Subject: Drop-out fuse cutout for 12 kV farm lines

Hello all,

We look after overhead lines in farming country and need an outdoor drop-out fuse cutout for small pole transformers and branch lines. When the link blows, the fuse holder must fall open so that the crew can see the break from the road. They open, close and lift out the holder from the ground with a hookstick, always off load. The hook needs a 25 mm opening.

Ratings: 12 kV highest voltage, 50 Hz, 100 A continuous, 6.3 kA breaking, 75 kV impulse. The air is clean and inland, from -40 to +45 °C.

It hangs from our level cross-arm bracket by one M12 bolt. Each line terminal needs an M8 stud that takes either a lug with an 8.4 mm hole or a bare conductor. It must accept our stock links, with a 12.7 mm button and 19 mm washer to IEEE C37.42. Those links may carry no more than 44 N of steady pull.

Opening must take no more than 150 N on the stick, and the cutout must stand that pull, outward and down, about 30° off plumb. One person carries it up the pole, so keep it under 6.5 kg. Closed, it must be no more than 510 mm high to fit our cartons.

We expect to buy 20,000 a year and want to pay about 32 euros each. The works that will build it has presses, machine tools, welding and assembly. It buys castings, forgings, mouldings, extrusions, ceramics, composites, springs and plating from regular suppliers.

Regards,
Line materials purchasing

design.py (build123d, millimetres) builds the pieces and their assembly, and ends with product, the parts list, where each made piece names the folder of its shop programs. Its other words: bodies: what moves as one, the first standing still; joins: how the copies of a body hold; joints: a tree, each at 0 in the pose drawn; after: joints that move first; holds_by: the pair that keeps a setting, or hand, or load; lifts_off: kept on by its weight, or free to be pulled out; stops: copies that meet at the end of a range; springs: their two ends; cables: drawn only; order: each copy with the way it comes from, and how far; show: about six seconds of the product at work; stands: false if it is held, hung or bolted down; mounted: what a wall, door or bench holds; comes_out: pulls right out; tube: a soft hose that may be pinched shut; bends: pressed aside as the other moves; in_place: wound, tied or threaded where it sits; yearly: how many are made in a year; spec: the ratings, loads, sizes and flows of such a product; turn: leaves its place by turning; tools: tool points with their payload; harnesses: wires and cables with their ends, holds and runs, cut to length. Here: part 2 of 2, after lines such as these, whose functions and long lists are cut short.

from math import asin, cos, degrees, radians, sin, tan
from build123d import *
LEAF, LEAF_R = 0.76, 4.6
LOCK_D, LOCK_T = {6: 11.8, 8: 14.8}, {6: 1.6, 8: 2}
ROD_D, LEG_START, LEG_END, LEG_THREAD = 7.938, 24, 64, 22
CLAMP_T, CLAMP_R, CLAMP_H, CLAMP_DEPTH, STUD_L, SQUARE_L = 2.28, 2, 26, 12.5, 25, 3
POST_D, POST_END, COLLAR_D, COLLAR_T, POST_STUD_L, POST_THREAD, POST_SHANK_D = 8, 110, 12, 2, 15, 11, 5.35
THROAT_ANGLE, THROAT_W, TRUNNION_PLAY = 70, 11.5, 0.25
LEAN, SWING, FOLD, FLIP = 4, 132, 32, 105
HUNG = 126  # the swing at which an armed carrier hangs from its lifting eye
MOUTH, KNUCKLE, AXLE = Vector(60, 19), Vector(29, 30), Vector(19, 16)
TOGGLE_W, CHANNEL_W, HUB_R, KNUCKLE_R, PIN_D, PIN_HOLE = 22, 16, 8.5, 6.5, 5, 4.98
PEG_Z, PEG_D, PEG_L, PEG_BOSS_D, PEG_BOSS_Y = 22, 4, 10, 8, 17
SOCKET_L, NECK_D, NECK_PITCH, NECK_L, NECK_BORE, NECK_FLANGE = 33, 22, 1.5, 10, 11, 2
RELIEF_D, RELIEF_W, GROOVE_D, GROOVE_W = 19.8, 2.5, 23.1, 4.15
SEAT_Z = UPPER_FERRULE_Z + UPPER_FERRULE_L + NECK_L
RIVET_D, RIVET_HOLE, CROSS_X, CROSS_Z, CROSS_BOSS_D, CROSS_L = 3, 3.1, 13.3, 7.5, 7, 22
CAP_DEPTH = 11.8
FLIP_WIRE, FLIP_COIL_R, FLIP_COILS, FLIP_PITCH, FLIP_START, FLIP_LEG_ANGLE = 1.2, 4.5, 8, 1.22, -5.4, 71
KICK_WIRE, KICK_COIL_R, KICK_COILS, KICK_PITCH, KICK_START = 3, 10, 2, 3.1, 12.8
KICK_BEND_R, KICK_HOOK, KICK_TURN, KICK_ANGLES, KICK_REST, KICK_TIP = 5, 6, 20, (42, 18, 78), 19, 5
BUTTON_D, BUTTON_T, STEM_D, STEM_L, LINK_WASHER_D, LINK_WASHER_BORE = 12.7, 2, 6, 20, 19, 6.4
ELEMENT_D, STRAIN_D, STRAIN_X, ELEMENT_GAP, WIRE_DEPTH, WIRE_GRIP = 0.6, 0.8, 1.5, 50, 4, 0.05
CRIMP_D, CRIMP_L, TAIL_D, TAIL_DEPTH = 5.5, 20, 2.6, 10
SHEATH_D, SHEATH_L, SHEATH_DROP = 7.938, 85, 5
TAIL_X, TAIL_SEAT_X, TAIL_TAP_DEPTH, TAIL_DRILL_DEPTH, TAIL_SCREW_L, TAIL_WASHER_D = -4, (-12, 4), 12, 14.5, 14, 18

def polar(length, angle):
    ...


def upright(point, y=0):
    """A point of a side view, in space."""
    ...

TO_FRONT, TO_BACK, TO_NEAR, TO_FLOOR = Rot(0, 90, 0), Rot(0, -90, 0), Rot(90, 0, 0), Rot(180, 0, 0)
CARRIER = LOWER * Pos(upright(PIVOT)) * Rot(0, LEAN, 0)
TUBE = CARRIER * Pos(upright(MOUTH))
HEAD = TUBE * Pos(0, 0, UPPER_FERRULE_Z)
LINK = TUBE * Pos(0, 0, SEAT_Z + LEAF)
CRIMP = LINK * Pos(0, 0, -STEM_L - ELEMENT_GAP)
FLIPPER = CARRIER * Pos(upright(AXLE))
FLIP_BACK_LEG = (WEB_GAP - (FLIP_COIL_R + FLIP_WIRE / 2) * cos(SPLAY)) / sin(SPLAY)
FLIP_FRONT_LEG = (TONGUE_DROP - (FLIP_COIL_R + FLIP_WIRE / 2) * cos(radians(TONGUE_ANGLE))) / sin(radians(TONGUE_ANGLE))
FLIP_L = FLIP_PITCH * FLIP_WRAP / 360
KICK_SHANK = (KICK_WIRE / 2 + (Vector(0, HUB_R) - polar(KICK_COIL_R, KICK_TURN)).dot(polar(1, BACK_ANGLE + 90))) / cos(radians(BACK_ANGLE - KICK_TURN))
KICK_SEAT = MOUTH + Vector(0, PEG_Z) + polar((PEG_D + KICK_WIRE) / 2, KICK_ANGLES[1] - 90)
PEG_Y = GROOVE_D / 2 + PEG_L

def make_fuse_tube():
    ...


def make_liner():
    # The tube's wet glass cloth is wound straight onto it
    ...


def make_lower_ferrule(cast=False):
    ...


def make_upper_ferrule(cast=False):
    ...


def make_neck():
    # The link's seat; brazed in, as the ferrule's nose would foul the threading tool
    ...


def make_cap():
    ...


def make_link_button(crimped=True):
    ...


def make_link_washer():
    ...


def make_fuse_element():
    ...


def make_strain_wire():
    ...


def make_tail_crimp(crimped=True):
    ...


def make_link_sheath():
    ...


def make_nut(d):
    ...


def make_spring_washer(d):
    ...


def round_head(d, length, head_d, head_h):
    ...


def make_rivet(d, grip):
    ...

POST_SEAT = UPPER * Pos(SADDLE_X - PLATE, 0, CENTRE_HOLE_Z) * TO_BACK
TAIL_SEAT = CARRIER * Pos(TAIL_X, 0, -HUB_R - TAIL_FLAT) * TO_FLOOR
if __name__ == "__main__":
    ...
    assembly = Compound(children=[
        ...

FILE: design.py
        POST_SEAT * make_spring_washer(6),  # Spring washer M6-5
        POST_SEAT * Pos(0, 0, LOCK_T[6]) * make_nut(6),  # Nut M6-4
        TUBE * make_fuse_tube(),  # Fuse tube-1
        TUBE * make_liner(),  # Liner-1
        TUBE * make_lower_ferrule(),  # Lower ferrule-1
        *[TUBE * Rot(0, 0, turn) * Pos(0, -PEG_Y, PEG_Z) * TO_NEAR * round_head(PEG_D, PEG_L, 7, 2.4) for turn in (0, 180)],  # Peg
        HEAD * make_upper_ferrule(),  # Upper ferrule-1
        *[HEAD * Pos(x, -CROSS_L / 2, CROSS_Z) * TO_NEAR * make_rivet(RIVET_D, CROSS_L) for x in (-CROSS_X, CROSS_X)],  # Cross rivet
        TUBE * Pos(0, 0, SEAT_Z) * make_neck(),  # Neck-1
        LINK * Pos(0, 0, BUTTON_T - CAP_DEPTH) * make_cap(),  # Cap-1
        LINK * make_link_button(),  # Link button-1
        LINK * Pos(0, 0, -LEAF) * make_link_washer(),  # Link washer-1
        LINK * Pos(0, 0, -SHEATH_DROP - SHEATH_L) * make_link_sheath(),  # Link sheath-1
        CRIMP * Pos(0, 0, -WIRE_DEPTH) * make_fuse_element(),  # Fuse element-1
        CRIMP * Pos(STRAIN_X, 0, -WIRE_DEPTH) * make_strain_wire(),  # Strain wire-1
        CRIMP * make_tail_crimp(),  # Tail crimp-1
    ])


def at(place, x=0, y=0, z=0):
    return tuple((place * Pos(x, y, z)).position)


def way(angle):
    """A direction in the side view, from +x toward +z."""
    return tuple(upright(polar(1, angle)))


def made(material, finish, *names, **more):
    return {name: {"folder": name.lower().replace(" ", "_").replace("-", "_"), "material": material, "finish": finish, **more} for name in names}


def thread(male, d, pitch, start, end):
    return {"male": male, "d": d, "pitch": pitch, "from": start, "to": end}


def put(side, travel, *copies):
    return {"put": copies, "from": side, "travel": travel}


def group(name, first, *steps):
    return {"group": name, "steps": [{"put": [first]}, *steps]}


def nuts(side, *numbers):
    return [put(side, 30, *[f"{name}-{n}" for n in numbers]) for name in ("Washer M8", "Spring washer M8", "Nut M8")]


def sleeved_bolt(n, side, leg_side):
    return [group(f"bow {n}", f"Bow-{n}", put(leg_side, 20, f"Bow leg-{2 * n - 1}", f"Bow leg-{2 * n}"), {"put": [f"Sleeve-{n}"], "in_place": "poured"}),
            put(side, 120, f"@bow {n}")]


def jaw(name, n, side):
    return group(f"{name} jaw", f"{name} contact leaf-1", put(side, 20, f"{name} backing spring-1"), put(side, 10, f"Tip rivet-{n}"))


FRONT, BACK, NEAR, FAR, UP = (1, 0, 0), (-1, 0, 0), (0, -1, 0), (0, 1, 0), (0, 0, 1)
TUBE_UP, TUBE_DOWN = way(90 - LEAN), way(-90 - LEAN)
PULL_OUT = 26  # flipper and fold draw the tail this far, and throw it on
TAIL_WAY = [(62, 0, 42), (60, 0, 15), (48, 0, 8), (20, -6, -6)]  # down the tube and round the flipper
KICK_HOOK_AT = Vector(KICK_COIL_R, KICK_SHANK).rotate(Axis.Z, KICK_TURN)
JAW_PLIES = ["Near contact leaf", "Far contact leaf", "Near backing spring", "Far backing spring"]

product = {
    "name": "Outdoor drop-out fuse cutout 12 kV 100 A",
    "yearly": 20000,
    "pieces": {
        **made("porcelain", "#46322a glaze", "Insulator"),
        **made("structural steel S355", "zinc steel", "Bow leg", threads=[thread(True, 8, 1.25, (0, 0, -LEG_THREAD), (0, 0, 0))]),
        **made("stainless steel 304", "stainless steel", "Stop post", threads=[thread(True, 6, 1, (0, 0, -POST_STUD_L), (0, 0, POST_THREAD - POST_STUD_L))]),
        **made("rubber EPDM", "#cf4c34 rubber", "Sleeve"),
        **made("rubber EPDM", "grey rubber", "Buffer"),  # 80 Shore A
        **made("mild steel S235", "zinc steel", "Saddle", "Arm saddle", "Hood", "Hinge"),
        **made("structural steel S355", "zinc steel", "Bow", "Mounting arm", "Stop plate"),
        **made("copper ETP", "tin", "Upper terminal", "Lower terminal"),
        **made("copper ETP", "copper", "Conductor clamp"),
        **made("beryllium copper", "silver", *JAW_PLIES[:2], "Lower contact", flexible=True),  # C17410, mill-hardened
        **made("stainless spring steel 301", "stainless steel", *JAW_PLIES[2:], "Lower backing spring", flexible=True),
        **made("stainless steel 304", "stainless steel", "Keeper band", set=True),
        **made("stainless steel 304", "stainless steel", "Flipper"),
        **made("stainless spring steel 301", "stainless steel", "Kick spring", "Far kick spring", flexible=True),
        **made("stainless spring steel 301", "stainless steel", "Flipper spring", "Strain wire"),
        **made("brass CC754S", "brass", "Toggle", "Lower ferrule", "Upper ferrule"),  # heel and nose are silvered where the jaws bear
        **made("brass C360", "brass", "Neck", threads=[thread(True, NECK_D, NECK_PITCH, (0, 0, RELIEF_W - NECK_L), (0, 0, 0))]),
        **made("brass C360", "brass", "Cap", threads=[thread(False, NECK_D, NECK_PITCH, (0, 0, 0), (0, 0, CAP_DEPTH - RELIEF_W))]),
        **made("insulation winding", "#f3e6cc paint", "Fuse tube"),  # glass cloth and epoxy
        **made("insulation winding", "#8c3b32 plastic", "Liner", "Link sheath"),  # vulcanised fibre paper, whose gas quenches the arc
        **made("copper ETP", "tin", "Link button", "Tail crimp", set=True),
        **made("copper ETP", "tin", "Link washer"),
        **made("fine silver", "silver", "Fuse element"),
        "Terminal bolt": {"bought": "ISO 8678 short-square carriage bolt M8x25", "material": "steel", "finish": "zinc steel", "grams": 15,
                          "threads": [thread(True, 8, 1.25, (0, 0, -SQUARE_L), (0, 0, -STUD_L))]},
        "Washer M8": {"bought": "ISO7089 M8"},
        "Spring washer M8": {"bought": "DIN 127 spring washer 8", "material": "stainless steel", "finish": "stainless steel", "grams": 1.8},
        "Nut M8": {"bought": "ISO4032 M8"},
        "Contact bolt": {"bought": "ISO4017 M6x20"},
        "Spring washer M6": {"bought": "DIN 127 spring washer 6", "material": "stainless steel", "finish": "stainless steel", "grams": 1},
        "Nut M6": {"bought": "ISO4032 M6"},
        "Tail screw": {"bought": f"ISO4017 M6x{TAIL_SCREW_L}", "material": "stainless steel", "finish": "stainless steel"},
        "Tail washer": {"bought": "ISO 7093 large washer 6", "material": "stainless steel", "finish": "stainless steel", "grams": 2.8},
        "Tip rivet": {"bought": f"RIVET {RIVET_D}x{2 * LEAF}", "material": "copper", "finish": "copper"},
        "Cross rivet": {"bought": f"RIVET {RIVET_D}x{CROSS_L}", "material": "stainless steel", "finish": "stainless steel"},
        "Pivot pin": {"bought": f"ISO2338 {PIN_D}x{TOGGLE_W}", "material": "stainless steel", "finish": "stainless steel"},
        "Peg": {"bought": "ISO 8746 round-head grooved pin 4x10", "material": "stainless steel", "finish": "stainless steel", "grams": 1.4},
    },
    "bodies": {
        "base": ["Insulator-1"],
        "toggle": ["Toggle-1", "Pivot pin-1", "Pivot pin-2", "Flipper spring-1", "Kick spring-1", "Far kick spring-1",
                   "Tail washer-1", "Spring washer M6-4", "Tail screw-1"],
        "flipper": ["Flipper-1"],
        "tube": ["Fuse tube-1", "Liner-1", "Lower ferrule-1", "Peg-1", "Peg-2", "Upper ferrule-1", "Cross rivet-1", "Cross rivet-2", "Neck-1", "Cap-1",
                 "Link button-1", "Link washer-1", "Link sheath-1", "Fuse element-1", "Strain wire-1"],
        "tail": ["Tail crimp-1"],
    },
    "joins": [
        *[[f"Bow leg-{n}", f"Bow-{(n + 1) // 2}", "weld"] for n in range(1, 7)],  # butt-welded in a jig, through the whole section
        *[[f"Sleeve-{n}", f"Bow-{n}", "overmould"] for n in (1, 2, 3)],
        ["Mounting arm-1", "Arm saddle-1", "weld"],  # MAG fillets above and below the arm
        *[["Keeper band-1", f"{name}-1", "stake"] for name in JAW_PLIES[2:]],  # folded shut and captive in the notches; the jaws flex inside it
        *[["Fuse tube-1", name, "glue"] for name in ("Liner-1", "Lower ferrule-1", "Upper ferrule-1")],
        ["Neck-1", "Upper ferrule-1", "solder"],  # silver-brazed by torch, before the tube is glued in
        *[[f"Buffer-{n}", "Stop plate-1", "glue"] for n in (1, 2)],
        *[[f"{pin}-{n}", seat, "press"] for pin, seat in (("Peg", "Lower ferrule-1"), ("Pivot pin", "Toggle-1")) for n in (1, 2)],
        ["Link sheath-1", "Link button-1", "glue"],
        *[[name, "Link button-1", "crimp"] for name in ("Fuse element-1", "Strain wire-1")],  # crimped in the tail crimp too
    ],
    "joints": [
        {"name": "swing", "type": "hinge", "on": "base", "moves": "toggle", "at": at(CARRIER), "axis": FAR, "range": [0, SWING],
         "lifts_off": True,  # only when it hangs open, by its eye
         "holds_by": ["Near contact leaf-1", "Upper ferrule-1"]},  # both jaws latch it when shut; out of them it falls to the buffers
        {"name": "fold", "type": "hinge", "on": "toggle", "moves": "tube", "at": at(CARRIER, *upright(KNUCKLE)), "axis": NEAR, "range": [0, FOLD],
         "after": {"melt": PULL_OUT, "flip": FLIP, "swing": FOLD}},  # fold and swing start together, as the nose slides down out of the jaws
        {"name": "flip", "type": "hinge", "on": "toggle", "moves": "flipper", "at": at(FLIPPER), "axis": FAR, "range": [0, FLIP], "after": {"melt": PULL_OUT}},
        {"name": "melt", "type": "slide", "on": "tube", "moves": "tail", "at": at(CRIMP), "axis": TUBE_DOWN, "range": [0, PULL_OUT],
         "holds_by": ["Fuse element-1", "Tail crimp-1"], "comes_out": True},  # both wires hold, the strain wire most; they melt apart rather than slide out
    ],
    "stops": [
        {"joint": "swing", "at": 0, "between": ["Upper ferrule-1", "Stop post-1"]},
        {"joint": "swing", "at": SWING, "between": ["Toggle-1", "Buffer-1"]},
        {"joint": "fold", "at": 0, "between": ["Lower ferrule-1", "Toggle-1"]},
        {"joint": "fold", "at": FOLD, "between": ["Lower ferrule-1", "Toggle-1"]},
        {"joint": "flip", "at": 0, "between": ["Flipper-1", "Lower ferrule-1"]},
        {"joint": "flip", "at": FLIP, "between": ["Flipper-1", "Toggle-1"]},
    ],
    "bends": [*[[f"{name}-1", "Upper ferrule-1"] for name in JAW_PLIES], *[[name, "Toggle-1"] for name in ("Lower contact-1", "Buffer-1", "Buffer-2")]],
    "springs": [
        {"copy": "Flipper spring-1", "from": ["toggle", at(FLIPPER, *upright(Vector(FLIP_BACK_LEG, FLIP_COIL_R).rotate(Axis.Z, FLIP_LEG_ANGLE), -FLIP_START))],
         "to": ["flipper", at(FLIPPER, FLIP_FRONT_LEG, -FLIP_START - FLIP_L, -FLIP_COIL_R)]},
        *[{"copy": copy, "from": ["toggle", at(CARRIER, *upright(KICK_HOOK_AT, side * (KICK_START - KICK_BEND_R - KICK_HOOK)))],
           "to": ["tube", at(CARRIER, *upright(KICK_SEAT, side * (KICK_START + KICK_COILS * KICK_PITCH)))]}
          for copy, side in (("Kick spring-1", -1), ("Far kick spring-1", 1))],
    ],
    "harnesses": [{
        "name": "Link tail", "after": "Tail screw-1",
        "ends": {"link": {"on": "Tail crimp-1", "by": "lead", "at": at(CRIMP, z=-CRIMP_L), "out": TUBE_DOWN},  # crimped in as the link is built
                 "clamp": {"on": "Tail washer-1", "by": "screw", "at": at(TAIL_SEAT, *polar(TAIL_WASHER_D / 2 - 1, 60)), "out": way(-LEAN)}},
        "runs": [["link", 335, *[at(CARRIER, *point) for point in TAIL_WAY], "clamp"]],  # pulled taut as it is clamped
        "cables": [{"kind": "grey tinned copper rope 4 mm2, bare, flex", "d": TAIL_D, "from": "link", "to": "clamp", "cores": [["LINE", "1", "1", "grey 4 mm2", 20]]}],
    }],
    "order": [
        {"put": ["Insulator-1"]},
        *sleeved_bolt(1, FRONT, BACK),
        group("mount", "Arm saddle-1", put(BACK, 20, "Mounting arm-1")), put(BACK, 50, "@mount"), *nuts(BACK, 1, 2),
        *sleeved_bolt(2, BACK, FRONT),
        jaw("Near", 1, NEAR), jaw("Far", 2, FAR),
        group("upper contact", "Saddle-1", put(FRONT, 20, "Upper terminal-1"), put(FRONT, 20, "Stop post-1"), put(BACK, 30, "Spring washer M6-5"),
              put(BACK, 30, "Nut M6-4"), put(NEAR, 40, "@Near jaw"), put(FAR, 40, "@Far jaw"),
              put(UP, 50, "Keeper band-1"), put(UP, 60, "Hood-1"), put(UP, 8, "Spring washer M6-1", "Spring washer M6-2"),
              put(FRONT, 25, "Contact bolt-1", "Contact bolt-2"), put(BACK, 30, "Nut M6-1", "Nut M6-2")),
        put(FRONT, 50, "@upper contact"), *nuts(FRONT, 3, 4),
        *sleeved_bolt(3, BACK, FRONT),
        group("stop", "Stop plate-1", put(FRONT, 20, "Buffer-1", "Buffer-2")),
        group("lower contact", "Saddle-2", put(FRONT, 60, "Lower terminal-1"), put(FRONT, 20, "Lower contact-1"), put(FRONT, 30, "@stop"),
              put(FRONT, 30, "Spring washer M6-3"), put(FRONT, 50, "Contact bolt-3"), put(BACK, 30, "Nut M6-3")),
        put(FRONT, 50, "@lower contact"), put(FRONT, 30, "Lower backing spring-1", "Lower backing spring-2"), put(FRONT, 30, "Hinge-1"), *nuts(FRONT, 5, 6),
        put(FRONT, 30, "Terminal bolt-1"), put(BACK, 35, "Conductor clamp-1"), *nuts(BACK, 7),
        put(BACK, 30, "Terminal bolt-2"), put(FRONT, 35, "Conductor clamp-2"), *nuts(FRONT, 8),
        group("head", "Upper ferrule-1", put(TUBE_DOWN, 55, "Neck-1")),
        group("tube", "Liner-1", {"put": ["Fuse tube-1"], "in_place": "wound"}, put(TUBE_DOWN, 40, "Lower ferrule-1"), put(NEAR, 15, "Peg-1"), put(FAR, 15, "Peg-2"),
              put(TUBE_UP, 40, "@head"), put(NEAR, 30, "Cross rivet-1", "Cross rivet-2")),
        group("link", "Link button-1", put(TUBE_DOWN, 30, "Link washer-1"), put(TUBE_DOWN, 10, "Fuse element-1"), put(TUBE_DOWN, 10, "Strain wire-1"),
              put(TUBE_DOWN, 10, "Tail crimp-1"), put(TUBE_DOWN, 80, "Link sheath-1")),
        group("flipper", "Flipper-1", put(UP, 25, "Flipper spring-1")),
        group("carrier", "Toggle-1", put(FRONT, 40, "@tube"), put(NEAR, 30, "Pivot pin-2"), put(TUBE_DOWN, 45, "@flipper"), put(NEAR, 30, "Pivot pin-1"),
              put(NEAR, 30, "Kick spring-1"), put(FAR, 30, "Far kick spring-1"), put(TUBE_UP, 130, "@link"), put(TUBE_UP, 20, "Cap-1"),
              put(TUBE_DOWN, 10, "Tail washer-1"), put(TUBE_DOWN, 10, "Spring washer M6-4"), put(TUBE_DOWN, 20, "Tail screw-1")),
        {"put": ["@carrier"], "turn": {"at": at(CARRIER), "axis": FAR, "angle": HUNG}, "path": [tuple(upright(polar(26, THROAT_ANGLE))), (70, 0, 0)]},
    ],
    "show": [
        {"move": {"swing": SWING}, "seconds": 1.5},
        {"move": {"swing": 0}, "seconds": 1.5},
        {"move": {"melt": PULL_OUT / 2, "flip": FLIP}, "seconds": 0.7},
        {"move": {"melt": PULL_OUT, "swing": 15.1, "fold": FOLD / 2}, "seconds": 0.4, "steady": True},
        {"move": {"swing": 30.7, "fold": FOLD}, "seconds": 0.4, "steady": True},
        {"move": {"swing": SWING}, "seconds": 1.5, "steady": True},
    ],
    "stands": False,
    "mounted": ["Mounting arm-1"],
    "spec": {  # ratings of base and carrier; the link that is fitted is 20 A
        "volts": 12000, "amps": 100, "hz": 50, "ka": 6.3, "bil_kv": 75, "watts_lost": 10, "cooling": "AN", "ip": "IP00", "grams": 6300,
        "use": "outdoor", "celsius": [-40, 45],
        "mates": [["Terminal bolt-1", "stud M8"], ["Terminal bolt-2", "stud M8"], ["Mounting arm-1", "hole 13.5 for M12"]],
        "swap": {"pull": way(-LEAN), "grip": "Upper ferrule-1", "release": "swing", "live": True, "tools": True},  # by hookstick, off load
        "loads": [{"on": "Upper ferrule-1", "newtons": 150, "way": way(-30), "at": at(HEAD, 45, 0, 10)}],
    },
}
